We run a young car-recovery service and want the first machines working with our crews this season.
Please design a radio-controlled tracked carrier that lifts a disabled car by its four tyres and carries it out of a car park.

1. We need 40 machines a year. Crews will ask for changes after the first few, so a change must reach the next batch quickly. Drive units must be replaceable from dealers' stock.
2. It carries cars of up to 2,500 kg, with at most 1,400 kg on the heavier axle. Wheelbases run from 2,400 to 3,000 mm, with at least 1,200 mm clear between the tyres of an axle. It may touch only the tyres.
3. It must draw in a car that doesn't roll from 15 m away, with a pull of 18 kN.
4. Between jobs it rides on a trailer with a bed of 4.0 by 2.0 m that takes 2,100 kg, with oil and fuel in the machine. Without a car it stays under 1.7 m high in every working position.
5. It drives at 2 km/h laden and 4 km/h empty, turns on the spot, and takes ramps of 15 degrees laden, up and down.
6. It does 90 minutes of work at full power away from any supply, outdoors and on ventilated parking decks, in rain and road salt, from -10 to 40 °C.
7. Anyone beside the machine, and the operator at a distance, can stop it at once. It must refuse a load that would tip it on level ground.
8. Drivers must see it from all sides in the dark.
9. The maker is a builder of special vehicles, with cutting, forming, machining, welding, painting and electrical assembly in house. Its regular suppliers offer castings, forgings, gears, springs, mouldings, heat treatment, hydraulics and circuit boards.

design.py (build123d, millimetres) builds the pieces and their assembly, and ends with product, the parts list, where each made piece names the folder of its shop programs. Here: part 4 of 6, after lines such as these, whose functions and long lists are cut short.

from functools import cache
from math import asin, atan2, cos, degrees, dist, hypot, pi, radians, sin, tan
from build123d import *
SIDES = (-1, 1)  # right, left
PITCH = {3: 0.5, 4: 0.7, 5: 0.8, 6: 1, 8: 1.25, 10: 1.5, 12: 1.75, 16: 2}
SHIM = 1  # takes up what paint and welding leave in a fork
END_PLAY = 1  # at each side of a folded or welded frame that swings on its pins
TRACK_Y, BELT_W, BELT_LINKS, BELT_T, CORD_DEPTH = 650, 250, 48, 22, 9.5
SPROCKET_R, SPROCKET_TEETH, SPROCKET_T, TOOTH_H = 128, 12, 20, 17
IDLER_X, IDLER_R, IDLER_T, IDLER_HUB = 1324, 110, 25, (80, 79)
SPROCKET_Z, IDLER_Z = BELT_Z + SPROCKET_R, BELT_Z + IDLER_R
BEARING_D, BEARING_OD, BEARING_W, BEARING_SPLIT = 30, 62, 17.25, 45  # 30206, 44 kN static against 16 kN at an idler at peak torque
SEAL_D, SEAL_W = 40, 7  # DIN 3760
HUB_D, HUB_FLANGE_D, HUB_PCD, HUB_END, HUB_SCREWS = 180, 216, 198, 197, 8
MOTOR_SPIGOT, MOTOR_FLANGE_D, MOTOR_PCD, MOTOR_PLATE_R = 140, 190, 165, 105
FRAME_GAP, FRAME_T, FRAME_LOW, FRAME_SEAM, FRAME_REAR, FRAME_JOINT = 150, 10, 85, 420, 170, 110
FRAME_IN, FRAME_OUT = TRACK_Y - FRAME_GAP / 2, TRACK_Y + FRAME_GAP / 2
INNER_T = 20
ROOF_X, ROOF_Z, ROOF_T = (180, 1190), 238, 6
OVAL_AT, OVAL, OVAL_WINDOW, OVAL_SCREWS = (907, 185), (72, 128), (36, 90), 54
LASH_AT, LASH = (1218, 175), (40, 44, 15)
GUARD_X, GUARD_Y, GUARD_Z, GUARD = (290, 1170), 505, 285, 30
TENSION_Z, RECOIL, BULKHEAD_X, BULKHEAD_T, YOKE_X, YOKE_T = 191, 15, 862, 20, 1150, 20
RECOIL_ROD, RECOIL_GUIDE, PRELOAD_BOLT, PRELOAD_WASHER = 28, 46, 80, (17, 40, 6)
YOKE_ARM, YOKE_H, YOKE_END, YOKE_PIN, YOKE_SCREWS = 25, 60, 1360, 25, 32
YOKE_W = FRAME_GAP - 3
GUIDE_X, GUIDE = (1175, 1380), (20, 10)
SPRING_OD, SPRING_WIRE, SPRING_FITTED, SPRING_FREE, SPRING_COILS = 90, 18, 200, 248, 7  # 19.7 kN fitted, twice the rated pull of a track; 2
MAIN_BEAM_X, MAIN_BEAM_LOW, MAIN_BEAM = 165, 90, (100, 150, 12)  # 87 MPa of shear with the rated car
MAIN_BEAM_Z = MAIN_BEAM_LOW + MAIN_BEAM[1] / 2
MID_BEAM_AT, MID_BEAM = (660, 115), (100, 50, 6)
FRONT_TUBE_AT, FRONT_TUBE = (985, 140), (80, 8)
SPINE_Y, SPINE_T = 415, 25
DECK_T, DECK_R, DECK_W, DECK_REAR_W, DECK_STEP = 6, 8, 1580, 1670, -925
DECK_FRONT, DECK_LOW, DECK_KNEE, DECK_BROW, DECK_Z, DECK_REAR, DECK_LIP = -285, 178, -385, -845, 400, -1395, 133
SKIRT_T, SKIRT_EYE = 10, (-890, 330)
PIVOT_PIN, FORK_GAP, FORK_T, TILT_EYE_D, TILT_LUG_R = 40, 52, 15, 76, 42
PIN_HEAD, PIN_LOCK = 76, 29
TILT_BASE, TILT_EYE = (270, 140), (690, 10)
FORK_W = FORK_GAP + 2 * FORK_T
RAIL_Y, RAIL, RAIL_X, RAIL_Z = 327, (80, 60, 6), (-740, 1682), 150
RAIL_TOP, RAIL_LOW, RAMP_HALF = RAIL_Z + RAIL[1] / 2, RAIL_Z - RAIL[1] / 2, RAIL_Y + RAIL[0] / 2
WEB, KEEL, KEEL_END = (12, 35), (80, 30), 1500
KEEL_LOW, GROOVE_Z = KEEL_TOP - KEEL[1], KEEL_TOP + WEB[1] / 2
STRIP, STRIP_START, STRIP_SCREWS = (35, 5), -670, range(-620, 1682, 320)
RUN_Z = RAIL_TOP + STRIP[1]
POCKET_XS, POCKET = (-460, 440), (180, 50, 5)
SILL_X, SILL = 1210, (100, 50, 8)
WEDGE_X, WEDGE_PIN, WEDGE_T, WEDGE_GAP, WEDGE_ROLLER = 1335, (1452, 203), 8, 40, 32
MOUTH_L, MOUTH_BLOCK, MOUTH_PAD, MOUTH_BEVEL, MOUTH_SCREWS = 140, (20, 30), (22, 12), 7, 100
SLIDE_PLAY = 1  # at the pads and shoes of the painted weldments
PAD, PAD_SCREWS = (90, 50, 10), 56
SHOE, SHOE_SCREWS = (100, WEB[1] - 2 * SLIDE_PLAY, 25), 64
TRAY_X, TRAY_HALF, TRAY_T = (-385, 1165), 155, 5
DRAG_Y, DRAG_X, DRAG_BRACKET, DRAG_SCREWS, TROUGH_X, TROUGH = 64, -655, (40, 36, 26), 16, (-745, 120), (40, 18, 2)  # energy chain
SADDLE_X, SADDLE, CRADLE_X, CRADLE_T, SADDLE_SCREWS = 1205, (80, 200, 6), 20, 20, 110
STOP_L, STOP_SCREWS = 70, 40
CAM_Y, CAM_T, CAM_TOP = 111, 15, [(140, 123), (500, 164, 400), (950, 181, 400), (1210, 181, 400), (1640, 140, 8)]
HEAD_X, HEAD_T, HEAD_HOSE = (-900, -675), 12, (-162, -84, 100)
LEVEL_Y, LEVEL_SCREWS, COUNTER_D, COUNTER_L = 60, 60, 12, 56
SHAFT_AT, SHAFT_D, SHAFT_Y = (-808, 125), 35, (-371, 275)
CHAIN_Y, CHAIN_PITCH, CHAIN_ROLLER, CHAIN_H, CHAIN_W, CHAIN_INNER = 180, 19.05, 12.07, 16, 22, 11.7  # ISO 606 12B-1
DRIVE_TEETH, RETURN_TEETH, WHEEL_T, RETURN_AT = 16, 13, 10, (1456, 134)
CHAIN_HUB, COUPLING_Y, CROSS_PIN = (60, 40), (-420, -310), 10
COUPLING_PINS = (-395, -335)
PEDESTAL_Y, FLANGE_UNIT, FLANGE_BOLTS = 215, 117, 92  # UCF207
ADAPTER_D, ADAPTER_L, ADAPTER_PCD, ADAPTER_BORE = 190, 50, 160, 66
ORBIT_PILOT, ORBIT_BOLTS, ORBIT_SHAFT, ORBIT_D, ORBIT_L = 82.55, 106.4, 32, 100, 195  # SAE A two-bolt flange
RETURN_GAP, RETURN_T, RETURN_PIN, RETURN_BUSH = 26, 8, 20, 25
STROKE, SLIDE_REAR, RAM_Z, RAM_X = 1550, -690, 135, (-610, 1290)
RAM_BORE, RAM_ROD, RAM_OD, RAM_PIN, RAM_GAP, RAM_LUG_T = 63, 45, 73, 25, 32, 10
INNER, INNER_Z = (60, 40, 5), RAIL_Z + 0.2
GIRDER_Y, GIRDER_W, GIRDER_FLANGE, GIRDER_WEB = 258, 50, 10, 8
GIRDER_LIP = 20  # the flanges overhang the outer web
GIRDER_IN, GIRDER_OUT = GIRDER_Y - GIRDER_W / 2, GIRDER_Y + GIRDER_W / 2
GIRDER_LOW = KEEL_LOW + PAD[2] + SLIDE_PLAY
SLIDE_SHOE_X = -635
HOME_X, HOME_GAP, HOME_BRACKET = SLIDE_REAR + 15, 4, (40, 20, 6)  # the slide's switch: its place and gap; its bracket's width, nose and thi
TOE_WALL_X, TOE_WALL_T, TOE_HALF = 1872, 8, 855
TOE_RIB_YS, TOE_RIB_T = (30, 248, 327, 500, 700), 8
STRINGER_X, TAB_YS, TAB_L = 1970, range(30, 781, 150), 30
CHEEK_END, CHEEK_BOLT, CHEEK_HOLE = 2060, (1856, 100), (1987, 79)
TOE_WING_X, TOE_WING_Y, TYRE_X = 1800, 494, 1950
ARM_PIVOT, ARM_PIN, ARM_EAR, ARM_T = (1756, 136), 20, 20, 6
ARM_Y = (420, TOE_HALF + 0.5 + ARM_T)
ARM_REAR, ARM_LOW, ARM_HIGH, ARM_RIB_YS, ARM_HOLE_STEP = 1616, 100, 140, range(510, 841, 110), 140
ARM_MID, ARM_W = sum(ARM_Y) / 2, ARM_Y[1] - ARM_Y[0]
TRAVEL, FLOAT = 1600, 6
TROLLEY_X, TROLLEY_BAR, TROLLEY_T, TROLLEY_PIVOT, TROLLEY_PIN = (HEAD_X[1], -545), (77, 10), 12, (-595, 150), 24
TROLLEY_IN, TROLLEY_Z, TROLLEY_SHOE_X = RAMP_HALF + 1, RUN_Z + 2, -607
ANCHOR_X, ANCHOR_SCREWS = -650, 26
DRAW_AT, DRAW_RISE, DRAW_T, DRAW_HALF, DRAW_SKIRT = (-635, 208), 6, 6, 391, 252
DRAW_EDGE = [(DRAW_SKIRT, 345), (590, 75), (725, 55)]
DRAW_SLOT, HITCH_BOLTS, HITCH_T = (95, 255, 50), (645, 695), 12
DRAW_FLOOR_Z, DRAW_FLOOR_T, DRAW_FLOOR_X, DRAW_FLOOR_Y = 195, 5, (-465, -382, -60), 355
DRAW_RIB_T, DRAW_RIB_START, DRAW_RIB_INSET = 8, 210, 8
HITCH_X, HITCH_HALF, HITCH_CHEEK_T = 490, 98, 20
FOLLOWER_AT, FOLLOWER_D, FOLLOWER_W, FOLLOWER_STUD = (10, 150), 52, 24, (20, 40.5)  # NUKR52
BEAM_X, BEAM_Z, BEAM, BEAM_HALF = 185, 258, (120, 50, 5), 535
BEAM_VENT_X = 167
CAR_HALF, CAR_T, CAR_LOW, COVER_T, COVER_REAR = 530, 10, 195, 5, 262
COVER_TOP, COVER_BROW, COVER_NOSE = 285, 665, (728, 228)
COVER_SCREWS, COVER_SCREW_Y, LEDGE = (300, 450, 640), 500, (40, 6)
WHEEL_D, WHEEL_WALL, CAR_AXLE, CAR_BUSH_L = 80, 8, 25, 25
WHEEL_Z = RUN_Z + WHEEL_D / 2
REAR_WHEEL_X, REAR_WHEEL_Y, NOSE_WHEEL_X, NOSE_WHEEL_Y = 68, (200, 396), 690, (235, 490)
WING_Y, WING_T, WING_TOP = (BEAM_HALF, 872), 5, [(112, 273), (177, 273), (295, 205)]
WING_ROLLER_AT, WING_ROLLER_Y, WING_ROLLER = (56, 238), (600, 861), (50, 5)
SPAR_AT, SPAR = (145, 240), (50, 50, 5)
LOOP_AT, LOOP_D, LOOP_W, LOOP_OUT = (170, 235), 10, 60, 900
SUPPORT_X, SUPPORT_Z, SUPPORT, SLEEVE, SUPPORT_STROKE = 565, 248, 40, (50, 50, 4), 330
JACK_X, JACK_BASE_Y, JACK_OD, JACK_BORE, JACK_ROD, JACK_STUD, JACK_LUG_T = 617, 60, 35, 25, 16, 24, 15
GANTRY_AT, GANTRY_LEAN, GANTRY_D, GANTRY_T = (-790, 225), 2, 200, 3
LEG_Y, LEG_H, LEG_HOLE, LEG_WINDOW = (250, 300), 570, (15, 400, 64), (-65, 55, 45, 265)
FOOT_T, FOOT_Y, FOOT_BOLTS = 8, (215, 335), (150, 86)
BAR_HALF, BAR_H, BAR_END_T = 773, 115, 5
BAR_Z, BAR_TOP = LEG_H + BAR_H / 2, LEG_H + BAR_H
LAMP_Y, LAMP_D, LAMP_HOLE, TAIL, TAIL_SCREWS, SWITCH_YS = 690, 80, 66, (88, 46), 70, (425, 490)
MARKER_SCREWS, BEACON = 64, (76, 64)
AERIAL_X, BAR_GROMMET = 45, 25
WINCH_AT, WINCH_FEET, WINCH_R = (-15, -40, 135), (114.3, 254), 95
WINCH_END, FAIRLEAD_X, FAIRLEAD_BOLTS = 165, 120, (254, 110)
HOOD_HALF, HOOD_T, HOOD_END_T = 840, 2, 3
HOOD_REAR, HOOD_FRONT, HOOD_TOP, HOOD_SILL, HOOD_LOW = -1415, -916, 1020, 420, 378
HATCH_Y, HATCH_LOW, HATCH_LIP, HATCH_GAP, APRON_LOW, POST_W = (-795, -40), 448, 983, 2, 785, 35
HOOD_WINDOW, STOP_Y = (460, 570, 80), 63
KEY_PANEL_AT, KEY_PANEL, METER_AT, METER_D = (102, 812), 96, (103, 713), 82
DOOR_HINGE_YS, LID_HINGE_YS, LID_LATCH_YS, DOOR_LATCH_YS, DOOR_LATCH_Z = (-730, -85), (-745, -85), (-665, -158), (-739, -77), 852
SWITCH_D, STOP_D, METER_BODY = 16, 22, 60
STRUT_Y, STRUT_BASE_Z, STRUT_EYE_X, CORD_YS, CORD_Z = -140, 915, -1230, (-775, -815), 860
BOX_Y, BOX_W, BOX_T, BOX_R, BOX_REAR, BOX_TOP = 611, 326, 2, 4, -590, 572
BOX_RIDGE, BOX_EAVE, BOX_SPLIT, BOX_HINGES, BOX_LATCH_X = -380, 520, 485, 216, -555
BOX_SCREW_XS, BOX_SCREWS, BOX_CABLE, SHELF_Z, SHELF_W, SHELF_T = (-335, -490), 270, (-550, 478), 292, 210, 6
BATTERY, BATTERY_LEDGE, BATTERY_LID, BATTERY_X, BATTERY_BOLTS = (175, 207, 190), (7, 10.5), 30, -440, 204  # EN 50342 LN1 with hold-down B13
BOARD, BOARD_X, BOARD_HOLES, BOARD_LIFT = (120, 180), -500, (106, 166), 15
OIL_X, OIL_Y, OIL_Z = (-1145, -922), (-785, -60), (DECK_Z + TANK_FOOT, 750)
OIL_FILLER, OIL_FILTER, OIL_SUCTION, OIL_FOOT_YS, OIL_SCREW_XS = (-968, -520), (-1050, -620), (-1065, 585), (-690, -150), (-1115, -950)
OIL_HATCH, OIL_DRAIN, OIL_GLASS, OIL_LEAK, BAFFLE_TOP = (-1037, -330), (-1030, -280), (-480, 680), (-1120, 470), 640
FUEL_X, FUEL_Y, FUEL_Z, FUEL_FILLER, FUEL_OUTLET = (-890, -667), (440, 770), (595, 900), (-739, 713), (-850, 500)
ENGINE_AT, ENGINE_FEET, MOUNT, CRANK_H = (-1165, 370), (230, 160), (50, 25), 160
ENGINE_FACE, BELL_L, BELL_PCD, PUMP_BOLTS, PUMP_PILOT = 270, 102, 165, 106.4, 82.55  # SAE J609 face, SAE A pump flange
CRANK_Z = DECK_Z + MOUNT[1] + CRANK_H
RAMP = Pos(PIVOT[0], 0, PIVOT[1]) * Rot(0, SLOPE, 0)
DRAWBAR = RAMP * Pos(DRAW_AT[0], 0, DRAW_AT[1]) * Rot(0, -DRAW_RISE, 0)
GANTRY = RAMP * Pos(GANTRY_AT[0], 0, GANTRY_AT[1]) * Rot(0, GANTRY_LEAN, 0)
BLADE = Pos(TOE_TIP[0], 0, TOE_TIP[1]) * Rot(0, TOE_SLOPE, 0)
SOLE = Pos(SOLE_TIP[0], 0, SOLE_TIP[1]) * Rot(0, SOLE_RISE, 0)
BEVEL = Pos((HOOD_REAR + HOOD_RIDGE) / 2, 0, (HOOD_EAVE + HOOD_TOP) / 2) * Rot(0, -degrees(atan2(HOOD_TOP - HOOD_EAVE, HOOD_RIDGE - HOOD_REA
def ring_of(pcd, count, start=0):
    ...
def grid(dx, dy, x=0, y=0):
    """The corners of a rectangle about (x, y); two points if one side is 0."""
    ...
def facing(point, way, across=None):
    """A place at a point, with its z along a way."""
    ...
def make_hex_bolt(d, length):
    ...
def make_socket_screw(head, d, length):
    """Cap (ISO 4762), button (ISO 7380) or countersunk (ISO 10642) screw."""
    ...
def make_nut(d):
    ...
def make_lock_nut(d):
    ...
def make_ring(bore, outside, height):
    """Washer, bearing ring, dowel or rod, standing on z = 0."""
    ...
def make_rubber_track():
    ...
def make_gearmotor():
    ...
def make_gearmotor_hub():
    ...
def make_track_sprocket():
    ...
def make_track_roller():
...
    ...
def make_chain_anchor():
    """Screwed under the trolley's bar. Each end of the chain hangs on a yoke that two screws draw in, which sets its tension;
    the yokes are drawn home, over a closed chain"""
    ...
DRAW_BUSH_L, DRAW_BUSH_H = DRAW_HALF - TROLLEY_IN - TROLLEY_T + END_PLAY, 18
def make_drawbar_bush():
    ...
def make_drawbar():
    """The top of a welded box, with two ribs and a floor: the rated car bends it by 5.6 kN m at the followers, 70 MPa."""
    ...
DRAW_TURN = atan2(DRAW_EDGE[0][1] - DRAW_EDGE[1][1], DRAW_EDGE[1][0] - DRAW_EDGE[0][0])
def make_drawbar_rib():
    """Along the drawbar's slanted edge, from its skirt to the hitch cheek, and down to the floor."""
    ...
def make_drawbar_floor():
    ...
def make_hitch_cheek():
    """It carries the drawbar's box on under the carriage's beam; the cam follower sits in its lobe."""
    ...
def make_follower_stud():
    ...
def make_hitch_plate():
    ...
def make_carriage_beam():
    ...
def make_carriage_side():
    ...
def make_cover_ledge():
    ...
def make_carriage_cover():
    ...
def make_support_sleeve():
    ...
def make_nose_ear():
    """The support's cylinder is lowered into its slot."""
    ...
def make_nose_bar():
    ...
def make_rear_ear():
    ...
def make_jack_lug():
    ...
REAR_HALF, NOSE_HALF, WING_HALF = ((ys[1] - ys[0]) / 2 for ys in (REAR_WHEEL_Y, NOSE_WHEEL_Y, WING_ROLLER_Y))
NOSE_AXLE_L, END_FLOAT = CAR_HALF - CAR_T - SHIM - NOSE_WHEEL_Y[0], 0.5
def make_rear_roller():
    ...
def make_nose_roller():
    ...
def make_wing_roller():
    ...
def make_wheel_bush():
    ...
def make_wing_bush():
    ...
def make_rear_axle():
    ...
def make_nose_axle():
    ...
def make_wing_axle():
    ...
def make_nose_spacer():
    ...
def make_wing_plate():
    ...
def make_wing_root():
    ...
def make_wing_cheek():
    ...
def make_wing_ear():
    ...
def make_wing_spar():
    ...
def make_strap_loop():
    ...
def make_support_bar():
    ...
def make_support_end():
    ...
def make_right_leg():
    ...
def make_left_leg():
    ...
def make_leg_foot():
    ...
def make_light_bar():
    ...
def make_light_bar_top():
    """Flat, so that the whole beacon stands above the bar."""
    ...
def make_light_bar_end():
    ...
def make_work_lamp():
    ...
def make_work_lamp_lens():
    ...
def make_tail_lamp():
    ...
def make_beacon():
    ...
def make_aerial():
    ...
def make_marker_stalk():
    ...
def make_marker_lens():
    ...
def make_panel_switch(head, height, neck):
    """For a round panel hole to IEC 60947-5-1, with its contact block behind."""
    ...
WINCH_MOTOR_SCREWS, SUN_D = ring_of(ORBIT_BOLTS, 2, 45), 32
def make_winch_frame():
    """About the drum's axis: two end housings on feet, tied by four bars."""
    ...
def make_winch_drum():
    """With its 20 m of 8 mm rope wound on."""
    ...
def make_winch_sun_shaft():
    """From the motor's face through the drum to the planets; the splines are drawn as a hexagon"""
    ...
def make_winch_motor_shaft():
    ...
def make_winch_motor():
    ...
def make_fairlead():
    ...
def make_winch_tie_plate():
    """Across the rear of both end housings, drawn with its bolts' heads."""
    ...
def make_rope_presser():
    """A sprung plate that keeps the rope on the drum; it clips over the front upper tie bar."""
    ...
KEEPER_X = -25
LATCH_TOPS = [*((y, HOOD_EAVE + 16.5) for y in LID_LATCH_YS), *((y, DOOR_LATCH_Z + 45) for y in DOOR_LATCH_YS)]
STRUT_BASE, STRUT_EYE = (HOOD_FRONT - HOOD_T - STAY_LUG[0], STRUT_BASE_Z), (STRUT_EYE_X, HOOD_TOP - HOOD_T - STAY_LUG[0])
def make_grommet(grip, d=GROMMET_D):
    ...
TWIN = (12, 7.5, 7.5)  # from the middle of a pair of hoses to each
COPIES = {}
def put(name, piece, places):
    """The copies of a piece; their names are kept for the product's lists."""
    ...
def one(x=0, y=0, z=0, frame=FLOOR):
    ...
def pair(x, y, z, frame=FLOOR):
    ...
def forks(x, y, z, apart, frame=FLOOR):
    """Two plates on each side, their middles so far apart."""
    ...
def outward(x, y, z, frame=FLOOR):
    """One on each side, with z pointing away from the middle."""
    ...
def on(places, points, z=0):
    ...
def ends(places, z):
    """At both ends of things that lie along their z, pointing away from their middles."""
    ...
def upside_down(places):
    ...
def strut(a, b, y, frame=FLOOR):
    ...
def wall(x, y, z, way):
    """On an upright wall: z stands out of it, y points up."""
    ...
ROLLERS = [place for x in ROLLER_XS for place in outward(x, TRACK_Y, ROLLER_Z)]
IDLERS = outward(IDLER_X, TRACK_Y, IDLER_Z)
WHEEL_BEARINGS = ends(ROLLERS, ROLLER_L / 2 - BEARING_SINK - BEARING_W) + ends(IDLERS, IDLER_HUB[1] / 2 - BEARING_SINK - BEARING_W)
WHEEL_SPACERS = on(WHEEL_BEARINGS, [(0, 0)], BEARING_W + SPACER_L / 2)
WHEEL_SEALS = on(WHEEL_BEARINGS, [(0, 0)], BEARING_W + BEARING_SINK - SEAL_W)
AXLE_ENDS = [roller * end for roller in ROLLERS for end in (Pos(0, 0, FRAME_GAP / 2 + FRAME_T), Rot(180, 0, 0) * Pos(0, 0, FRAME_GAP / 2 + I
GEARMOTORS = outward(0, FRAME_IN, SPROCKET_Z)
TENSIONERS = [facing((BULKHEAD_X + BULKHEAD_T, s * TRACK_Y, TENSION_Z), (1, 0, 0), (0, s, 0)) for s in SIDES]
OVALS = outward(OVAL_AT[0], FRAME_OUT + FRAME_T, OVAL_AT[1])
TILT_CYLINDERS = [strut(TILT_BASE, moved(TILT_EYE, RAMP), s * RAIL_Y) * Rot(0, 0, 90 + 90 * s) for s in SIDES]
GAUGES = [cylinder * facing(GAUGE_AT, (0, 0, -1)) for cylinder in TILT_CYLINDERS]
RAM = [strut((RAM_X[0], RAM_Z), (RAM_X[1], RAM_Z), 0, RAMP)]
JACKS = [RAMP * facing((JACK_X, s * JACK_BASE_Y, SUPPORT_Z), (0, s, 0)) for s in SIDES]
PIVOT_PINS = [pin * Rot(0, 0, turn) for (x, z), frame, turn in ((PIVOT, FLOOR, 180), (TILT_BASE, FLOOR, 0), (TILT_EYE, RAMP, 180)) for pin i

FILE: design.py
RAM_PINS = [RAMP * facing((x, -RAM_GAP / 2 - RAM_LUG_T, RAM_Z), (0, -1, 0)) for x in RAM_X]
RETURN_PINS = outward(RETURN_AT[0], CHAIN_Y + RETURN_GAP / 2 + RETURN_T, RETURN_AT[1], RAMP)
LARGE_CAPS = upside_down(on(PIVOT_PINS, [(0, 0)], -FORK_W - 0.3))
SMALL_CAPS = upside_down(on(RAM_PINS, [(0, 0)], -RAM_GAP - 2 * RAM_LUG_T - 0.3) + on(RETURN_PINS, [(0, 0)], -RETURN_GAP - 2 * RETURN_T - 0.3))
PADS, MOUTH_BLOCKS = pair(SILL_X, GIRDER_Y, KEEL_LOW + PAD[2], RAMP), pair(MOUTH_X, MOUTH_BLOCK_Y, MOUTH_BLOCK_Z, RAMP)
SLIDE_SHOES = outward(SLIDE_SHOE_X, GIRDER_OUT + SHOE[2], GROOVE_Z, RAMP)
DRIVE_WHEELS = outward(SHAFT_AT[0], CHAIN_Y, SHAFT_AT[1], RAMP)
RETURN_WHEELS = outward(RETURN_AT[0], CHAIN_Y, RETURN_AT[1], RAMP)
FLANGE_UNITS = outward(SHAFT_AT[0], PEDESTAL_Y + HEAD_T, SHAFT_AT[1], RAMP)
ADAPTER = outward(SHAFT_AT[0], RAMP_HALF + HEAD_T, SHAFT_AT[1], RAMP)[:1]
ORBIT = on(ADAPTER, [(0, 0)], ADAPTER_L)
ARM_PINS = outward(ARM_PIVOT[0], ARM_MID, ARM_PIVOT[1])
REAR_WHEELS = outward(REAR_WHEEL_X, sum(REAR_WHEEL_Y) / 2, WHEEL_Z, RAMP)
NOSE_WHEELS = outward(NOSE_WHEEL_X, sum(NOSE_WHEEL_Y) / 2, WHEEL_Z, RAMP)
NOSE_AXLES = outward(NOSE_WHEEL_X, NOSE_WHEEL_Y[0] + NOSE_AXLE_L / 2, WHEEL_Z, RAMP)
WING_WHEELS = outward(WING_ROLLER_AT[0], sum(WING_ROLLER_Y) / 2, WING_ROLLER_AT[1], RAMP)
WHEEL_AXLE_ENDS, WING_AXLE_ENDS = ends(REAR_WHEELS, REAR_HALF) + ends(NOSE_AXLES, NOSE_AXLE_L / 2), ends(WING_WHEELS, WING_HALF)
DRAW_PIVOTS = outward(TROLLEY_PIVOT[0], TROLLEY_IN + TROLLEY_T, TROLLEY_PIVOT[1], RAMP)
FOLLOWERS = outward(FOLLOWER_AT[0], HITCH_HALF, FOLLOWER_AT[1], RAMP)
DRAG_BRACKETS = one(DRAG_X + TRAVEL / 2, DRAG_Y, KEEL_LOW + TRAY_T, RAMP) + upside_down(one(DRAG_X, DRAG_Y, TROLLEY_Z, RAMP))
LAMPS = [GANTRY * wall(GANTRY_D / 2, s * LAMP_Y, BAR_Z, (1, 0)) for s in SIDES]
TAILS = [GANTRY * wall(-GANTRY_D / 2, s * LAMP_Y, BAR_Z, (-1, 0)) for s in SIDES]
MARKERS = outward(0, BAR_HALF, BAR_Z, GANTRY)
WINCH = GANTRY * Pos(*WINCH_AT)
WINCH_MOTOR = [WINCH * facing((0, -WINCH_END, 0), (0, -1, 0))]
DOOR_HINGES = [wall(HOOD_REAR, y, HATCH_LOW + HATCH_GAP / 2, (-1, 0)) for y in DOOR_HINGE_YS]
LID_HINGES = [wall(HOOD_FRONT, y, HATCH_LIP, (1, 0)) for y in LID_HINGE_YS]
BOX_HINGE_PLACES = [wall(DECK_FRONT, s * BOX_Y + k * BOX_HINGES / 2, BOX_SPLIT, (1, 0)) for s in SIDES for k in SIDES]
HOOD_LATCHES = [wall(HOOD_REAR, y, z, (-1, 0)) for y, z in LATCH_TOPS]
BOX_LATCHES = [wall(BOX_LATCH_X, s * BOX_Y + k * BOX_W / 2, BOX_TOP, (0, k)) for s in SIDES for k in SIDES]
KEEPERS = [BEVEL * Pos(KEEPER_X, y, 0) for y in LID_LATCH_YS]
STRUT = [strut(STRUT_BASE, STRUT_EYE, STRUT_Y + 5)]
STAY_LUGS = [
    facing((HOOD_FRONT - HOOD_T, STRUT_Y, STRUT_BASE_Z), (0, 1, 0), (-1, 0, 0)), facing((STRUT_EYE_X, STRUT_Y, HOOD_TOP - HOOD_T), (0, 1, 0), (0, 0, -1)),
    *(facing((HOOD_REAR + HOOD_T, y, CORD_Z), (0, 1, 0)) for y in CORD_YS),
]
KEY_PANEL_PLACE = [wall(HOOD_REAR, *KEY_PANEL_AT, (-1, 0))]
ENGINE_MOUNTS = on(one(z=DECK_Z), grid(*ENGINE_FEET, *ENGINE_AT))
BELL = [facing((ENGINE_AT[0], ENGINE_FACE, CRANK_Z), (0, -1, 0))]
FILLERS = one(*OIL_FILLER, OIL_Z[1]) + one(*FUEL_FILLER, FUEL_Z[1])
OIL_SOCKETS = upside_down(one(*OIL_DRAIN, OIL_Z[0])) + [facing((OIL_X[0], *OIL_GLASS), (-1, 0, 0))]
FUEL_TAP = upside_down(one(*FUEL_OUTLET, FUEL_Z[0]))

END_STOPS = outward(STOP_X, RAIL_Y + WEB[0] / 2, GROOVE_Z, RAMP)
INCLINOMETERS = [RAMP * wall(HEAD_X[0], LEVEL_Y, RAIL_Z, (-1, 0)), wall(MAIN_BEAM_X - MAIN_BEAM[0] / 2, LEVEL_Y, MAIN_BEAM_Z, (-1, 0))]  # of the ramp; of the chassis, for slopes
LINK_COUNTER = RAMP * wall(HEAD_X[0], CHAIN_Y, SHAFT_AT[1], (-1, 0))
HOME = one(HOME_X, GIRDER_Y, HOME_Z, RAMP)
STOP_BUTTON, HOUR_METER = one(0, STOP_Y, 0, BEVEL), [wall(HOOD_REAR, *METER_AT, (-1, 0))]
PLUG_FACES = [RAMP * facing((SLIDE_REAR - SHOE[2], s * RAIL_Y, INNER_Z), (-1, 0, 0)) for s in SIDES]
BOARD_PLACE = one(BOARD_X, -BOX_Y, SHELF_Z)
BATTERY_PLACE = one(BATTERY_X, BOX_Y, SHELF_Z)
BATTERY_CLAMPS = [BATTERY_PLACE[0] * Rot(0, 0, turn) * Pos(BATTERY_BOLTS / 2, 0, 0) for turn in (0, 180)]


# The product's lists

S355, S235, DC01, C45, CRMO = "structural steel S355", "mild steel S235", "steel DC01", "steel C45", "alloy steel 42CrMo4"
HARDOX, SPRING, STAINLESS, BRONZE, ALU, POM = "wear steel 450 HB", "spring steel", "stainless steel 304", "phosphor bronze", "aluminium 6061-T6", "acetal (POM)"
FRAME_GREY, RAMP_GREY, CARRIAGE_GREY, ARM_GREY, YELLOW = "#434a52 paint", "#5c6b75 paint", "#403f41 paint", "#4d4b4a paint", "#dedb3c paint"
GEARMOTOR = "track gearmotor, self-shifting piston motor 25 and 12.5 cm3, planetary gearbox 30:1, spring brake"
TILT_CYLINDER = "hydraulic cylinder 110 x 50 x 75 with load-holding valve"
EXTENSION_CYLINDER = "hydraulic cylinder 63 x 45 x 1550 with stop tube 150, pilot-operated check valves and a relief of 125 bar on the piston side"
SUPPORT_CYLINDER = "hydraulic cylinder 25 x 16 x 330 with pilot-operated check valve"
ORBITAL_MOTOR = "orbital hydraulic motor 200 cm3 with spring brake, SAE A, cross-drilled shaft"
WINCH_UNIT = "winch 22 kN, planetary gearbox 6:1, with load brake and 20 m of rope"
WINCH_DRIVE = "orbital hydraulic motor 80 cm3 with load-holding valve"
HINGE_UNIT, LATCH_UNIT = "friction hinge 50 x 50, 5 N m, stops at 100 degrees", "toggle latch 100"
ENGINE_UNIT = "V-twin petrol engine 993 cm3, 26 kW, electric start, 12 V 50 A alternator, silencer"
PUMP_UNIT = "tandem gear pump 2 x 9.5 cm3, 200 bar"
GAS_STRUT = "gas strut 18 x 8 x 125, 200 N"
MARKER = "LED outline marker 12 V 1 W"
WHEEL_BEARING, FOLLOWER = "tapered roller bearing 30206", "cam follower NUKR52, 38 kN static"
HOOD_LATCH = "toggle latch 100 with loop"


def made(folder, material, finish):
    return {"folder": folder, "material": material, "finish": finish}


def bought(name, finish=None, kg=None, **more):
    return {"bought": name, **({"finish": finish, "grams": round(1000 * kg)} if finish else {}), **more}


def thread(d, start, end, male=False, pitch=None):
    return [{"male": male, "d": d, "pitch": pitch or PITCH[d], "from": list(start), "to": list(end)}]


def inside(d, points, z0, z1, pitch=None):
    return [t for p in points for t in thread(d, (*p, z0), (*p, z1), False, pitch)]


def outside(d, z0, z1, pitch=None):
    return thread(d, (0, 0, z0), (0, 0, z1), True, pitch)


WINCH_THREADS = [
    *inside(10, grid(*WINCH_FEET), -WINCH_AT[2], 22 - WINCH_AT[2]),
    *(t for y, z in grid(*FAIRLEAD_BOLTS) for t in thread(10, (FAIRLEAD_X, y, z), (FAIRLEAD_X - 20, y, z))),
    *(t for x, z in WINCH_MOTOR_SCREWS for t in thread(10, (x, -WINCH_END, z), (x, 22 - WINCH_END, z))),
]

HANDS = {-1: "right", 1: "left"}
UP, DOWN, AHEAD, BACK, ACROSS = (0, 0, 1), (0, 0, -1), (1, 0, 0), (-1, 0, 0), (0, 1, 0)


def way(frame, direction):
    return [round(v, 6) for v in (frame * Pos(direction)).position - frame.position]


def point(frame, x, y, z):
    return [round(v, 3) for v in (frame * Pos(x, y, z)).position]


ALONG, AGAINST, ABOVE, BELOW = (way(RAMP, d) for d in (AHEAD, BACK, UP, DOWN))


def copy_of(name):
    return COPIES[name.rpartition("-")[0]][name]


@cache
def bounds(name):
    return copy_of(name).bounding_box(optimal=False)


def of(*names):
    """All copies of these pieces; a copy's own name stands for itself."""
    return [copy for name in names for copy in COPIES.get(name, [name])]


def at_side(s, *names):
    return [copy for copy in of(*names) if bounds(copy).center().Y * s > 0]


def touch(a, b, gap=0.3):
    one, other = bounds(a), bounds(b)
    apart = max(*(one.min - other.max), *(other.min - one.max))
    return a != b and apart < gap and copy_of(a).distance_to(copy_of(b)) < gap


def joined(how, table):
    """Joins each copy of a piece to the copies of the listed pieces that it touches."""
    return [[a, b, how] for name, others in table.items() for a in of(name) for b in of(*others) if touch(a, b)]


def step(copies, direction, travel=300):
    return [{"put": copies, "from": list(direction), "travel": travel}]


def sideways(*names, travel=300, way=1):
    """From outside on each side, or from the middle with way -1."""
    return [st for s in SIDES if at_side(s, *names) for st in step(at_side(s, *names), (0, s * way, 0), travel)]


def routed(copies, *moves):
    """Straight moves, each a direction and a length, from the place outward."""
    return [{"put": copies, "path": [[length * v for v in direction] for direction, length in moves]}]


def axial(copies, travel=80, *then):
    """Screws, pins and rings come along their own axis, in tight places after other moves."""
    sets = {}
    for copy in copies:
        sets.setdefault((tuple(way(copy_of(copy).location, UP)), bounds(copy).center().Y > 1), []).append(copy)
    return [s for (direction, _), same in sets.items() for s in (routed(same, (direction, travel), *then) if then else step(same, direction, travel))]


def group(name, steps, direction, travel=300, **more):
    return [{"group": name, "steps": steps}, {"put": ["@" + name], **(more or {"from": list(direction), "travel": travel})}]


def first(*copies):
    return [{"put": list(copies)}]


def hinge(name, parent, at, axis=ACROSS, **more):
    return {"name": name, "type": "hinge", "on": parent, "moves": name, "at": list(at), "axis": list(axis), **more}


def slide(name, parent, at, axis, span, **more):
    return {"name": name, "type": "slide", "on": parent, "moves": name, "at": list(at), "axis": list(axis), "range": list(span), **more}


def origin(copy):
    return point(copy_of(copy).location, 0, 0, 0)


def run(body, frame, *points):
    """Corners of a cable's way, on one body."""
    return [(body, Vector(point(frame, *p))) for p in points]


def cable(d, corners, finish="black rubber"):
    """Straight from corner to corner, bent round each on four diameters' radius; between two bodies it hangs free."""
    legs = [b - a for (_, a), (_, b) in zip(corners, corners[1:])]
    station = lambda body, p, leg: [body, [round(v, 1) for v in p], [round(v, 3) for v in leg.normalized()]]
    through = [station(*corners[0], legs[0])]
    for k, ((body, p), before, after) in enumerate(zip(corners[1:], legs, legs[1:]), 1):
        room = min(before.length * (0.9 if k == 1 else 0.47), after.length * (0.9 if k == len(legs) - 1 else 0.47))
        reach = min(room, max(d, 4 * d * tan(radians(before.get_angle(after)) / 2)))
        if corners[k - 1][0] == body:
            through.append(station(body, p - before.normalized() * reach, before))
        if corners[k + 1][0] == body:
            through.append(station(body, p + after.normalized() * reach, after))
    return [{"d": d, "finish": finish, "through": through + [station(*corners[-1], legs[-1])]}]


def shifted(corners, offset):
    """The same way a little aside; its ends stay on their faces."""
    way_ = [(body, p + offset) for body, p in corners]
    for end, near in ((0, 1), (-1, -2)):
        along = (corners[near][1] - corners[end][1]).normalized()
        way_[end] = (way_[end][0], way_[end][1] - along * along.dot(offset))
    return way_


def led_on(lead, *ways):
    """A lead that runs on along the ways of other cables."""
    return [{**lead[0], "through": [station for stretch in (lead, *ways) for station in stretch[0]["through"]]}]


def twin(d, corners, finish="black rubber"):
    """The two hoses of a motor or cylinder."""
    return [hose for s in SIDES for hose in cable(d, shifted(corners, Vector(TWIN) * s), finish)]


if __name__ == "__main__":
    assembly = Compound(children=[
        # Chassis
        *put("Main beam", make_main_beam(), one(MAIN_BEAM_X, 0, MAIN_BEAM_Z)),  # Main beam
        *put("Middle beam", make_middle_beam(), one(MID_BEAM_AT[0], 0, MID_BEAM_AT[1])),  # Middle beam
        *put("Front tube", make_front_tube(), one(FRONT_TUBE_AT[0], 0, FRONT_TUBE_AT[1])),  # Front tube
        *put("Pivot cheek", make_pivot_cheek(), forks(0, RAIL_Y, 0, FORK_GAP + FORK_T)),  # Pivot cheek
        *put("Belly plate", make_belly_plate(), one(z=MAIN_BEAM_LOW)),  # Belly plate
        *put("Spine", make_spine(), pair(0, SPINE_Y, 0)),  # Spine
        *put("Deck", make_deck(), one()),  # Deck
        *put("Skirt", make_skirt(), pair(0, (DECK_W - SKIRT_T) / 2, 0)),  # Skirt
        *put("Frame inner plate", make_frame_inner_plate(), pair(0, FRAME_IN - INNER_T / 2, 0)),  # Frame inner plate
        *put("Motor plate", make_motor_plate(), [facing((0, s * (FRAME_IN - INNER_T / 2), SPROCKET_Z), (0, -1, 0)) for s in SIDES]),  # Motor plate
        *put("Frame outer plate", make_frame_outer_plate(), pair(0, FRAME_OUT + FRAME_T / 2, 0)),  # Frame outer plate
        *put("Frame rear plate", make_frame_rear_plate(), pair(0, FRAME_OUT + FRAME_T / 2, 0)),  # Frame rear plate
        *put("Frame roof", make_frame_roof(), pair(0, TRACK_Y, ROOF_Z)),  # Frame roof
        *put("Bulkhead", make_bulkhead(), pair(BULKHEAD_X, TRACK_Y, TENSION_Z)),  # Bulkhead
        *put("Yoke guide", make_yoke_guide(), [p for k in SIDES for p in forks(GUIDE_X[0], TRACK_Y, IDLER_Z + k * ((YOKE_H + GUIDE[1]) / 2 + SLIDE_PLAY), FRAME_GAP - GUIDE[0])]),  # Yoke guide
        *put("Lashing eye", make_lashing_eye(), [Pos(LASH_AT[0], s * (FRAME_OUT + FRAME_T), LASH_AT[1]) * Rot(0, 0, 90 - 90 * s) for s in SIDES]),  # Lashing eye
        *put("Guard post", make_guard_post(), [Pos(x, 0, 0) * Rot(0, 0, 90 - 90 * s) for x in (GUARD_X[0] - FRAME_T / 2, GUARD_X[1] + FRAME_T / 2) for s in SIDES]),  # Guard post
        *put("Guard rail", make_guard_rail(), pair(GUARD_X[0], GUARD_Y, GUARD_Z)),  # Guard rail
        # Track units
        *put("Rubber track", make_rubber_track(), pair(0, TRACK_Y, 0)),  # Rubber track
        *put("Gearmotor", make_gearmotor(), GEARMOTORS),  # Gearmotor
        *put("Gearmotor hub", make_gearmotor_hub(), GEARMOTORS),  # Gearmotor hub
        *put("Gearmotor screw", make_socket_screw("cap", 12, 35), upside_down(on(GEARMOTORS, ring_of(MOTOR_PCD, HUB_SCREWS, 22.5), -INNER_T))),  # Gearmotor screw
        *put("Track sprocket", make_track_sprocket(), on(GEARMOTORS, [(0, 0)], (FRAME_GAP - SPROCKET_T) / 2)),  # Track sprocket
        *put("Sprocket screw", make_socket_screw("cap", 10, 35), on(GEARMOTORS, ring_of(HUB_PCD, HUB_SCREWS), (FRAME_GAP + SPROCKET_T) / 2)),  # Sprocket screw
        *put("Track roller", make_track_roller(), ROLLERS),  # Track roller
        *put("Roller axle", make_roller_axle(), ROLLERS),  # Roller axle
        *put("Bearing inner ring", make_ring(BEARING_D, BEARING_SPLIT, BEARING_W), WHEEL_BEARINGS),  # Bearing inner ring
        *put("Bearing outer ring", make_ring(BEARING_SPLIT + 0.1, BEARING_OD, BEARING_W), WHEEL_BEARINGS),  # Bearing outer ring
        *put("Wheel seal", make_wheel_seal(), WHEEL_SEALS),  # Wheel seal
        *put("Bearing spacer", make_bearing_spacer(), WHEEL_SPACERS),  # Bearing spacer
        *put("Axle shim", make_ring(17, SEAL_D, SHIM), ends(ROLLERS, FRAME_GAP / 2 - SHIM) + WING_AXLE_ENDS),  # Axle shim
        *put("Axle washer", make_ring(17, 30, 3), AXLE_ENDS + on(WING_AXLE_ENDS, [(0, 0)], SHIM + CAR_T)),  # Axle washer
        *put("Axle bolt", make_hex_bolt(16, 40), on(AXLE_ENDS, [(0, 0)], 3) + on(WING_AXLE_ENDS, [(0, 0)], SHIM + CAR_T + 3)),  # Axle bolt
        *put("Idler disc", make_idler_disc(), IDLERS),  # Idler disc
        *put("Idler hub", make_idler_hub(), IDLERS),  # Idler hub
        *put("Idler axle", make_idler_axle(), IDLERS),  # Idler axle
        *put("Yoke arm", make_yoke_arm(), forks(IDLER_X, TRACK_Y, IDLER_Z, YOKE_W - YOKE_ARM)),  # Yoke arm
        *put("Yoke plate", make_yoke_plate(), pair(YOKE_X, TRACK_Y, IDLER_Z)),  # Yoke plate
        *put("Yoke screw", make_socket_screw("cap", 12, 40), [facing((YOKE_X, s * TRACK_Y + y, IDLER_Z + z), (-1, 0, 0)) for s in SIDES for y, z in grid(YOKE_W - YOKE_ARM, YOKE_SCREWS)]),  # Yoke screw
        *put("Grease cylinder", make_grease_cylinder(), TENSIONERS),  # Grease cylinder
        *put("Recoil spring", make_recoil_spring(), on(TENSIONERS, [(0, 0)], YOKE_FACE - SPRING_FITTED)),  # Recoil spring
        *put("Preload washer", make_ring(*PRELOAD_WASHER), on(TENSIONERS, [(0, 0)], YOKE_FACE + YOKE_T)),  # Preload washer
        *put("Preload bolt", make_hex_bolt(16, PRELOAD_BOLT), on(TENSIONERS, [(0, 0)], YOKE_FACE + YOKE_T + PRELOAD_WASHER[2])),  # Preload bolt
        *put("Tensioner bolt", make_hex_bolt(12, 35), upside_down(on(TENSIONERS, [(0, 0)], -BULKHEAD_T))),  # Tensioner bolt
        *put("Oval cover", make_oval_cover(), OVALS),  # Oval cover
        *put("Oval screw", make_socket_screw("button", 6, 12), on(OVALS, grid(OVAL_SCREWS, 0), 3)),  # Oval screw
        # Tilt axis
        *put("Tilt barrel", make_tilt_barrel(), TILT_CYLINDERS),  # Tilt barrel
        *put("Tilt rod", make_tilt_rod(), TILT_CYLINDERS),  # Tilt rod
        *put("Tilt transducer", make_tilt_transducer(), GAUGES),  # Tilt transducer
        *put("Pivot pin", make_pivot_pin(), PIVOT_PINS),  # Pivot pin
        *put("Grease nipple", make_grease_nipple(), on(PIVOT_PINS, [(0, 0)], 6)),  # Grease nipple
        *put("Pin lock screw", make_socket_screw("cap", 8, 20), on(PIVOT_PINS, [(PIN_LOCK, 0)], 6)),  # Pin lock screw
        *put("Large pin cap", make_large_pin_cap(), LARGE_CAPS),  # Large pin cap
        *put("Small pin cap", make_small_pin_cap(), SMALL_CAPS),  # Small pin cap
        *put("Pin screw", make_hex_bolt(8, 20), on(LARGE_CAPS + SMALL_CAPS, [(0, 0)], 4)),  # Pin screw
        # Outer ramp
        *put("Rail", make_rail(), pair(0, RAIL_Y, RAIL_Z, RAMP)),  # Rail
        *put("Rail web", make_rail_web(), pair(0, RAIL_Y, GROOVE_Z, RAMP)),  # Rail web
        *put("Keel", make_keel(), pair(0, RAIL_Y, KEEL_LOW + KEEL[1] / 2, RAMP)),  # Keel
        *put("Fork pocket", make_fork_pocket(), [RAMP * Pos(x, 0, KEEL_LOW - POCKET[1] / 2) for x in POCKET_XS]),  # Fork pocket
        *put("Ramp sill", make_ramp_sill(), one(SILL_X, 0, KEEL_LOW - SILL[1] / 2, RAMP)),  # Ramp sill
        *put("Hose tray", make_hose_tray(), one(z=KEEL_LOW, frame=RAMP)),  # Hose tray
        *put("Cam rail", make_cam_rail(), pair(0, CAM_Y, 0, RAMP)),  # Cam rail
        *put("Drag trough", make_drag_trough(), one(0, DRAG_Y, KEEL_LOW + TRAY_T, RAMP)),  # Drag trough
        *put("Drag bracket", make_drag_bracket(), DRAG_BRACKETS),  # Drag bracket
        *put("Tray screw", make_socket_screw("button", 5, 12), upside_down(on(DRAG_BRACKETS[:1], grid(0, DRAG_SCREWS), -TRAY_T))),  # Tray screw
        *put("Bracket screw", make_socket_screw("button", 5, 16), upside_down(on(DRAG_BRACKETS[1:], grid(0, DRAG_SCREWS), -TROLLEY_BAR[1]))),  # Bracket screw
        *put("Mouth block", make_mouth_block(), MOUTH_BLOCKS),  # Mouth block
        *put("Pivot lug", make_pivot_lug(), pair(0, RAIL_Y, 0, RAMP)),  # Pivot lug
        *put("Pivot boss", make_pivot_boss(), outward(0, RAIL_Y, 0, RAMP)),  # Pivot boss
        *put("Pivot bush", make_pivot_bush(), outward(0, RAIL_Y, 0, RAMP)),  # Pivot bush
        *put("Tilt lug", make_tilt_lug(), forks(TILT_EYE[0], RAIL_Y, TILT_EYE[1], FORK_GAP + FORK_T, RAMP)),  # Tilt lug
        *put("Ram lug", make_ram_lug(), pair(RAM_X[0], (RAM_GAP + RAM_LUG_T) / 2, RAM_Z, RAMP)),  # Ram lug
        *put("Switch bracket", make_switch_bracket(), HOME),  # Switch bracket
        *put("Slide switch", make_slide_switch(), upside_down(HOME)),  # Slide switch
        *put("Saddle", make_saddle(), one(SADDLE_X, 0, 0, RAMP)),  # Saddle
        *put("Cradle", make_cradle(), one(SADDLE_X + CRADLE_X, 0, 0, RAMP)),  # Cradle
        *put("Saddle screw", make_socket_screw("button", 8, 20), pair(SADDLE_X + CRADLE_X, SADDLE_SCREWS / 2, RAIL_TOP, RAMP)),  # Saddle screw
        *put("End stop", make_end_stop(), END_STOPS),  # End stop
        *put("Stop screw", make_hex_bolt(8, 35), on(END_STOPS, grid(STOP_SCREWS, 0), SHOE[2])),  # Stop screw
        *put("Wedge", make_wedge(), forks(0, RAIL_Y, 0, WEDGE_GAP + WEDGE_T, RAMP)),  # Wedge
        *put("Wedge roller", make_wedge_roller(), outward(WEDGE_PIN[0], RAIL_Y, WEDGE_PIN[1], RAMP)),  # Wedge roller
        *put("Wedge pin", make_ring(0, 12, 55), outward(WEDGE_PIN[0], RAIL_Y - 27.5, WEDGE_PIN[1], RAMP)),  # Wedge pin
        *put("Return cheek", make_return_cheek(), forks(0, CHAIN_Y, 0, RETURN_GAP + RETURN_T, RAMP)),  # Return cheek
        *put("Return nose", make_return_nose(), pair(0, CHAIN_Y, 0, RAMP)),  # Return nose
        *put("Rail strip", make_rail_strip(), pair(0, RAIL_Y, RUN_Z, RAMP)),  # Rail strip
        *put("Strip screw", make_socket_screw("sunk", 5, 10), on(pair(0, RAIL_Y, RUN_Z, RAMP), [(x, 0) for x in STRIP_SCREWS])),  # Strip screw
        *put("Slide pad", make_slide_pad(), PADS),  # Slide pad
        *put("Mouth pad", make_mouth_pad(), [RAMP * Pos(MOUTH_X, s * MOUTH_PAD_Y, MOUTH_PAD_Z) * Rot(0, 0, 90 - 90 * s) for s in SIDES]),  # Mouth pad
        *put("Mouth shim", make_mouth_shim(), on(MOUTH_BLOCKS, [(0, 0)], SHIM)),  # Mouth shim
        *put("Mouth screw", make_socket_screw("cap", 6, 40), upside_down(on(MOUTH_BLOCKS, grid(MOUTH_SCREWS, 0), -MOUTH_BLOCK[1]))),  # Mouth screw
        *put("Pad screw", make_socket_screw("sunk", 6, 16), on(PADS, grid(PAD_SCREWS, 0), -1)),  # Pad screw
        # Head of the ramp and the carriage drive
        *put("Head side", make_head_side(), pair(0, RAMP_HALF + HEAD_T / 2, 0, RAMP)),  # Head side
        *put("Head back", make_head_back(), one(frame=RAMP)),  # Head back
        *put("Inclinometer", make_inclinometer(), INCLINOMETERS),  # Inclinometer
        *put("Inclinometer screw", make_socket_screw("button", 5, 12), on(INCLINOMETERS, grid(LEVEL_SCREWS, 0), 4)),  # Inclinometer screw
        *put("Link counter", make_link_counter(), [LINK_COUNTER]),  # Link counter
        *put("Head top", make_head_top(), one(frame=GANTRY)),  # Head top
        *put("Bearing pedestal", make_bearing_pedestal(), pair(0, PEDESTAL_Y + HEAD_T / 2, 0, RAMP)),  # Bearing pedestal
        *put("Flange housing", make_flange_housing(), FLANGE_UNITS),  # Flange housing
        *put("Flange insert", make_flange_insert(), FLANGE_UNITS),  # Flange insert
        *put("Collar screw", make_set_screw(6, 8), [unit * facing((SHAFT_D / 2 + 8, 0, COLLAR_Z), (1, 0, 0)) for unit in FLANGE_UNITS]),  # Collar screw
        *put("Flange washer", make_ring(13, 24, 2.5), on(FLANGE_UNITS, grid(FLANGE_BOLTS, FLANGE_BOLTS), 15)),  # Flange washer
        *put("Flange bolt", make_hex_bolt(12, 30), on(FLANGE_UNITS, grid(FLANGE_BOLTS, FLANGE_BOLTS), 17.5)),  # Flange bolt
        *put("Cross shaft", make_cross_shaft(), one(SHAFT_AT[0], 0, SHAFT_AT[1], RAMP)),  # Cross shaft
        *put("Drive wheel", make_drive_wheel(), DRIVE_WHEELS),  # Drive wheel
        *put("Drive hub", make_drive_hub(), DRIVE_WHEELS),  # Drive hub
        *put("Coupling", make_coupling(), [RAMP * facing((SHAFT_AT[0], COUPLING_Y[0], SHAFT_AT[1]), (0, 1, 0))]),  # Coupling
        *put("Cross pin", make_ring(4, CROSS_PIN + 0.04, 60), [RAMP * Pos(SHAFT_AT[0], y, SHAFT_AT[1] + 30) * Rot(180, 0, 0) for y in (*COUPLING_PINS, -HUB_PIN_Y, HUB_PIN_Y)]),  # Cross pin
        *put("Motor adapter", make_motor_adapter(), ADAPTER),  # Motor adapter
        *put("Adapter screw", make_socket_screw("cap", 8, 60), on(ADAPTER, ADAPTER_SCREWS, ADAPTER_L)),  # Adapter screw
        *put("Orbital motor", make_orbital_motor(), ORBIT),  # Orbital motor
        *put("Orbital shaft", make_orbital_shaft(), ORBIT),  # Orbital shaft
        *put("Orbital screw", make_hex_bolt(12, 35), on(ORBIT, grid(ORBIT_BOLTS, 0), 16)),  # Orbital screw
        *put("Return wheel", make_return_wheel(), RETURN_WHEELS),  # Return wheel
        *put("Return bush", make_return_bush(), RETURN_WHEELS),  # Return bush
        *put("Return pin", make_return_pin(), RETURN_PINS),  # Return pin
        *put("Chain", make_chain(), pair(0, CHAIN_Y, 0, RAMP)),  # Chain
        # Slide and toe
        *put("Slide tube", make_slide_tube(), pair(0, RAIL_Y, INNER_Z, RAMP)),  # Slide tube
        *put("Tube nose", make_tube_nose(), pair(0, RAIL_Y, 0, RAMP)),  # Tube nose
        *put("Tube cap", make_tube_cap(), pair(SLIDE_REAR, RAIL_Y, INNER_Z, RAMP)),  # Tube cap
        *put("Tube plug", make_tube_plug(), pair(SLIDE_REAR, RAIL_Y, RAIL_Z, RAMP)),  # Tube plug
        *put("Plug washer", make_ring(11, 36, 3), PLUG_FACES),  # Plug washer
        *put("Plug screw", make_socket_screw("cap", 10, 40), on(PLUG_FACES, [(0, 0)], 3)),  # Plug screw

        *put("Girder web", make_girder_web(), forks(0, GIRDER_Y - GIRDER_LIP / 2, 0, GIRDER_W - GIRDER_LIP - GIRDER_WEB, RAMP)),  # Girder web
        *put("Girder top", make_girder_top(), pair(0, GIRDER_Y, RAIL_TOP - GIRDER_FLANGE / 2, RAMP)),  # Girder top
        *put("Girder bottom", make_girder_bottom(), pair(0, GIRDER_Y, GIRDER_LOW + GIRDER_FLANGE / 2, RAMP)),  # Girder bottom
        *put("Shoe seat", make_shoe_seat(), pair(SLIDE_SHOE_X, GIRDER_OUT - GIRDER_LIP / 2, 0, RAMP)),  # Shoe seat
        *put("Slide shoe", make_slide_shoe(), SLIDE_SHOES),  # Slide shoe
        *put("Slide shoe screw", make_socket_screw("sunk", 10, 40), on(SLIDE_SHOES, grid(SHOE_SCREWS, 0))),  # Slide shoe screw
        *put("Toe sole", make_toe_sole(), one(frame=SOLE)),  # Toe sole
        *put("Toe heel", make_toe_heel(), one(frame=SOLE)),  # Toe heel
        *put("Toe wall", make_toe_wall(), one(TOE_WALL_X)),  # Toe wall
        *put("Toe rib", make_toe_rib(), [p for y in TOE_RIB_YS for p in pair(0, y, 0)]),  # Toe rib
        *put("Toe stringer", make_toe_stringer(), one(on_blade(STRINGER_X), frame=BLADE)),  # Toe stringer
        *put("Toe cheek", make_toe_cheek(), pair(0, TOE_HALF - TOE_RIB_T / 2, 0)),  # Toe cheek
        *put("Cheek bolt", make_hex_bolt(10, 20), outward(CHEEK_BOLT[0], TOE_HALF, CHEEK_BOLT[1])),  # Cheek bolt
        *put("Toe ear", make_toe_ear(), pair(0, TOE_WING_Y + TOE_RIB_T / 2, 0)),  # Toe ear
        *put("Toe blade", make_toe_blade(), one(frame=BLADE)),  # Toe blade
        *put("Toe wing", make_toe_wing(), pair(0, (TOE_HALF + TOE_WING_Y) / 2, 0, BLADE)),  # Toe wing
        *put("Arm stop", make_arm_stop(), pair(ARM_STOP[0], (TOE_HALF + TOE_WING_Y) / 2, ARM_STOP[1])),  # Arm stop
        *put("Clevis lug", make_clevis_lug(), pair(0, (RAM_GAP + RAM_LUG_T) / 2, 0)),  # Clevis lug
        *put("Clevis shield", make_clevis_shield(), one(frame=CLEVIS)),  # Clevis shield
        *put("Extension barrel", make_extension_barrel(), RAM),  # Extension barrel
        *put("Extension rod", make_extension_rod(), RAM),  # Extension rod
        *put("Ram pin", make_ram_pin(), RAM_PINS),  # Ram pin
        *put("Arm frame", make_arm_frame(), pair(0, ARM_MID, 0)),  # Arm frame
        *put("Arm floor", make_arm_floor(), [Pos(0, s * ARM_MID, ARM_LOW + 2) * Rot(90 - 90 * s, 0, 0) * Pos(0, 0, -2) for s in SIDES]),  # Arm floor
        *put("Arm rib", make_arm_rib(), [p for y in ARM_RIB_YS for p in pair(0, y, 0)]),  # Arm rib
        *put("Arm pin", make_arm_pin(), ARM_PINS),  # Arm pin
        *put("Spring sleeve", make_spring_sleeve(), outward(ARM_PIVOT[0], (TOE_WING_Y + ARM_Y[0] + ARM_T) / 2, ARM_PIVOT[1])),  # Spring sleeve
        *put("Arm washer", make_ring(10.5, 30, 2.5), ends(ARM_PINS, ARM_W / 2 + END_PLAY)),  # Arm washer
        *put("Arm screw", make_hex_bolt(10, 20), ends(ARM_PINS, ARM_W / 2 + END_PLAY + 2.5)),  # Arm screw
        *put("Right arm spring", make_arm_spring(-1), one(ARM_PIVOT[0], 0, ARM_PIVOT[1])),  # Right arm spring
        *put("Left arm spring", make_arm_spring(1), one(ARM_PIVOT[0], 0, ARM_PIVOT[1])),  # Left arm spring
        # Trolley and carriage
        *put("Trolley bar", make_trolley_bar(), one(z=TROLLEY_Z, frame=RAMP)),  # Trolley bar
        *put("Trolley end", make_trolley_end(), pair(0, TROLLEY_IN + TROLLEY_T / 2, 0, RAMP)),  # Trolley end
        *put("Trolley shoe", make_trolley_shoe(), pair(TROLLEY_SHOE_X, TROLLEY_IN - SHOE[2] / 2, GROOVE_Z, RAMP)),  # Trolley shoe
        *put("Trolley shoe screw", make_socket_screw("button", 8, 30), on(outward(TROLLEY_SHOE_X, TROLLEY_IN + TROLLEY_T, GROOVE_Z, RAMP), grid(SHOE_SCREWS, 0))),  # Trolley shoe screw
        *put("Chain anchor", make_chain_anchor(), pair(ANCHOR_X, CHAIN_Y, TROLLEY_Z, RAMP)),  # Chain anchor
        *put("Anchor screw", make_socket_screw("cap", 8, 25), on(pair(ANCHOR_X, CHAIN_Y, TROLLEY_Z, RAMP), grid(0, ANCHOR_SCREWS + 8), TROLLEY_BAR[1])),  # Anchor screw
        *put("Drawbar bush", make_drawbar_bush(), DRAW_PIVOTS),  # Drawbar bush
        *put("Drawbar screw", make_hex_bolt(12, 30), on(DRAW_PIVOTS, [(0, 0)], DRAW_BUSH_H)),  # Drawbar screw
        *put("Drawbar", make_drawbar(), one(frame=DRAWBAR)),  # Drawbar
        *put("Drawbar rib", make_drawbar_rib(), [DRAWBAR * Pos(DRAW_SKIRT, s * (DRAW_EDGE[0][1] - DRAW_RIB_INSET), -DRAW_T) * Rot(0, 0, -s * degrees(DRAW_TURN)) for s in SIDES]),  # Drawbar rib
        *put("Drawbar floor", make_drawbar_floor(), one(z=DRAW_FLOOR_Z, frame=RAMP)),  # Drawbar floor
        *put("Hitch cheek", make_hitch_cheek(), pair(0, HITCH_HALF - HITCH_CHEEK_T / 2, 0, RAMP)),  # Hitch cheek
        *put("Follower stud", make_follower_stud(), FOLLOWERS),  # Follower stud
        *put("Follower roller", make_ring(30.1, FOLLOWER_D, FOLLOWER_W), on(FOLLOWERS, [(0, 0)], 1)),  # Follower roller
        *put("Follower nut", make_nut(FOLLOWER_STUD[0]), upside_down(on(FOLLOWERS, [(0, 0)], -HITCH_CHEEK_T))),  # Follower nut
        *put("Hitch plate", make_hitch_plate(), one(z=-DRAW_T, frame=DRAWBAR)),  # Hitch plate
        *put("Hitch bolt", make_hex_bolt(12, 20), on(one(frame=DRAWBAR), [(x, 0) for x in HITCH_BOLTS])),  # Hitch bolt
        *put("Carriage beam", make_carriage_beam(), one(BEAM_X, 0, BEAM_Z, RAMP)),  # Carriage beam
        *put("Vent screw", make_socket_screw("button", 8, 10), one(BEAM_VENT_X, 0, BEAM_Z + BEAM[1] / 2, RAMP)),  # Vent screw
        *put("Carriage side", make_carriage_side(), pair(0, CAR_HALF - CAR_T / 2, 0, RAMP)),  # Carriage side
        *put("Cover ledge", make_cover_ledge(), pair(0, CAR_HALF - CAR_T - LEDGE[0] / 2, COVER_TOP - COVER_T, RAMP)),  # Cover ledge
        *put("Support sleeve", make_support_sleeve(), one(SUPPORT_X, 0, SUPPORT_Z, RAMP)),  # Support sleeve
        *put("Nose ear", make_nose_ear(), pair(0, NOSE_WHEEL_Y[0] - SHIM - CAR_T / 2, 0, RAMP)),  # Nose ear
        *put("Nose bar", make_nose_bar(), one(frame=RAMP)),  # Nose bar
        *put("Rear ear", make_rear_ear(), forks(0, sum(REAR_WHEEL_Y) / 2, 0, 2 * (REAR_HALF + SHIM) + CAR_T, RAMP)),  # Rear ear
        *put("Jack lug", make_jack_lug(), one(z=SUPPORT_Z - 10, frame=RAMP)),  # Jack lug
        *put("Wing root", make_wing_root(), pair(0, WING_Y[0] + CAR_T / 2, 0, RAMP)),  # Wing root
        *put("Wing spar", make_wing_spar(), pair(SPAR_AT[0], sum(WING_Y) / 2, SPAR_AT[1], RAMP)),  # Wing spar
        *put("Wing ear", make_wing_ear(), pair(0, WING_ROLLER_Y[0] - SHIM - CAR_T / 2, 0, RAMP)),  # Wing ear
        *put("Wing cheek", make_wing_cheek(), pair(0, WING_Y[1] - CAR_T / 2, 0, RAMP)),  # Wing cheek
        *put("Wing plate", make_wing_plate(), pair(0, sum(WING_Y) / 2, 0, RAMP)),  # Wing plate
        *put("Strap loop", make_strap_loop(), outward(LOOP_AT[0], WING_Y[1], LOOP_AT[1], RAMP)),  # Strap loop
        *put("Rear roller", make_rear_roller(), REAR_WHEELS),  # Rear roller
        *put("Nose roller", make_nose_roller(), NOSE_WHEELS),  # Nose roller
        *put("Wing roller", make_wing_roller(), WING_WHEELS),  # Wing roller
        *put("Wheel bush", make_wheel_bush(), ends(REAR_WHEELS, REAR_HALF - END_FLOAT - CAR_BUSH_L / 2) + ends(NOSE_WHEELS, NOSE_HALF - END_FLOAT - CAR_BUSH_L / 2)),  # Wheel bush
        *put("Wing bush", make_wing_bush(), ends(WING_WHEELS, WING_HALF - END_FLOAT - CAR_BUSH_L / 2)),  # Wing bush
        *put("Rear axle", make_rear_axle(), REAR_WHEELS),  # Rear axle
        *put("Nose axle", make_nose_axle(), NOSE_AXLES),  # Nose axle
        *put("Wing axle", make_wing_axle(), WING_WHEELS),  # Wing axle
        *put("Nose spacer", make_nose_spacer(), outward(NOSE_WHEEL_X, (sum(NOSE_WHEEL_Y) + NOSE_AXLE_L) / 2, WHEEL_Z, RAMP)),  # Nose spacer
        *put("Wheel shim", make_ring(13, 37, SHIM), WHEEL_AXLE_ENDS),  # Wheel shim
        *put("Wheel bolt", make_hex_bolt(12, 30), on(WHEEL_AXLE_ENDS, [(0, 0)], SHIM + CAR_T)),  # Wheel bolt
        *put("Support bar", make_support_bar(), pair(SUPPORT_X, CAR_HALF + 1 - (CAR_HALF - 4) / 2, SUPPORT_Z, RAMP)),  # Support bar
        *put("Support end", make_support_end(), pair(0, CAR_HALF + 5, 0, RAMP)),  # Support end
        *put("Support barrel", make_support_barrel(), JACKS),  # Support barrel
        *put("Support rod", make_support_rod(), JACKS),  # Support rod
        *put("Jack bolt", make_hex_bolt(12, 35), pair(JACK_X, JACK_BASE_Y, SUPPORT_Z + 10, RAMP)),  # Jack bolt
        *put("Jack nut", make_lock_nut(12), on(JACKS, [(0, 0)], JACK_LENGTH + 8)),  # Jack nut
        *put("Carriage cover", make_carriage_cover(), one(frame=RAMP)),  # Carriage cover
        *put("Cover screw", make_socket_screw("button", 6, 12), [p for x in COVER_SCREWS for p in pair(x, COVER_SCREW_Y, COVER_TOP, RAMP)]),  # Cover screw
        # Gantry and winch
        *put("Leg foot", make_leg_foot(), pair(0, sum(LEG_Y) / 2, 0, GANTRY)),  # Leg foot
        *put("Right leg", make_right_leg(), one(y=-LEG_Y[1], frame=GANTRY)),  # Right leg
        *put("Left leg", make_left_leg(), one(y=LEG_Y[1], frame=GANTRY)),  # Left leg
        *put("Bar grommet", make_grommet(GANTRY_T, BAR_GROMMET), upside_down(one(*LEG_WIRE, LEG_H, GANTRY))),  # Bar grommet
        *put("Light bar", make_light_bar(), one(frame=GANTRY)),  # Light bar
        *put("Light bar top", make_light_bar_top(), one(frame=GANTRY)),  # Light bar top
        *put("Beacon nut", make_nut(10), upside_down(one(z=BAR_TOP - GANTRY_T, frame=GANTRY))),  # Beacon nut
        *put("Light bar end", make_light_bar_end(), pair(0, BAR_HALF - BAR_END_T / 2, 0, GANTRY)),  # Light bar end
        *put("Leg bolt", make_hex_bolt(10, 20), on(one(frame=GANTRY), LEG_BOLTS, FOOT_T)),  # Leg bolt
        *put("Work lamp", make_work_lamp(), LAMPS),  # Work lamp
        *put("Work lamp lens", make_work_lamp_lens(), LAMPS),  # Work lamp lens
        *put("Tail lamp", make_tail_lamp(), TAILS),  # Tail lamp
        *put("Tail screw", make_socket_screw("cap", 3, 10), on(TAILS, grid(TAIL_SCREWS, 0), 7)),  # Tail screw
        *put("Beacon", make_beacon(), one(z=BAR_TOP, frame=GANTRY)),  # Beacon
        *put("Aerial", make_aerial(), upside_down(one(AERIAL_X, 0, LEG_H, GANTRY))),  # Aerial
        *put("Marker stalk", make_marker_stalk(), MARKERS),  # Marker stalk
        *put("Marker white lens", make_marker_lens(), [p * facing((24, 0, 42), (1, 0, 0)) for p in MARKERS]),  # Marker white lens
        *put("Marker red lens", make_marker_lens(), [p * facing((-24, 0, 42), (-1, 0, 0)) for p in MARKERS]),  # Marker red lens
        *put("Marker screw", make_socket_screw("button", 5, 16), on(MARKERS, grid(0, MARKER_SCREWS), 9)),  # Marker screw
        *put("Lamp switch", make_panel_switch(18, 20, SWITCH_D), [GANTRY * wall(-GANTRY_D / 2, y, BAR_Z, (-1, 0)) for y in SWITCH_YS]),  # Lamp switch
        *put("Winch frame", make_winch_frame(), [WINCH]),  # Winch frame
        *put("Winch drum", make_winch_drum(), [WINCH * Rot(90, 0, 0)]),  # Winch drum
        *put("Rope presser", make_rope_presser(), [WINCH]),  # Rope presser
        *put("Winch tie plate", make_winch_tie_plate(), [WINCH]),  # Winch tie plate
        *put("Winch sun shaft", make_winch_sun_shaft(), WINCH_MOTOR),  # Winch sun shaft
        *put("Winch motor", make_winch_motor(), WINCH_MOTOR),  # Winch motor
        *put("Winch motor shaft", make_winch_motor_shaft(), WINCH_MOTOR),  # Winch motor shaft
        *put("Fairlead", make_fairlead(), [WINCH * Pos(FAIRLEAD_X, 0, 0)]),  # Fairlead
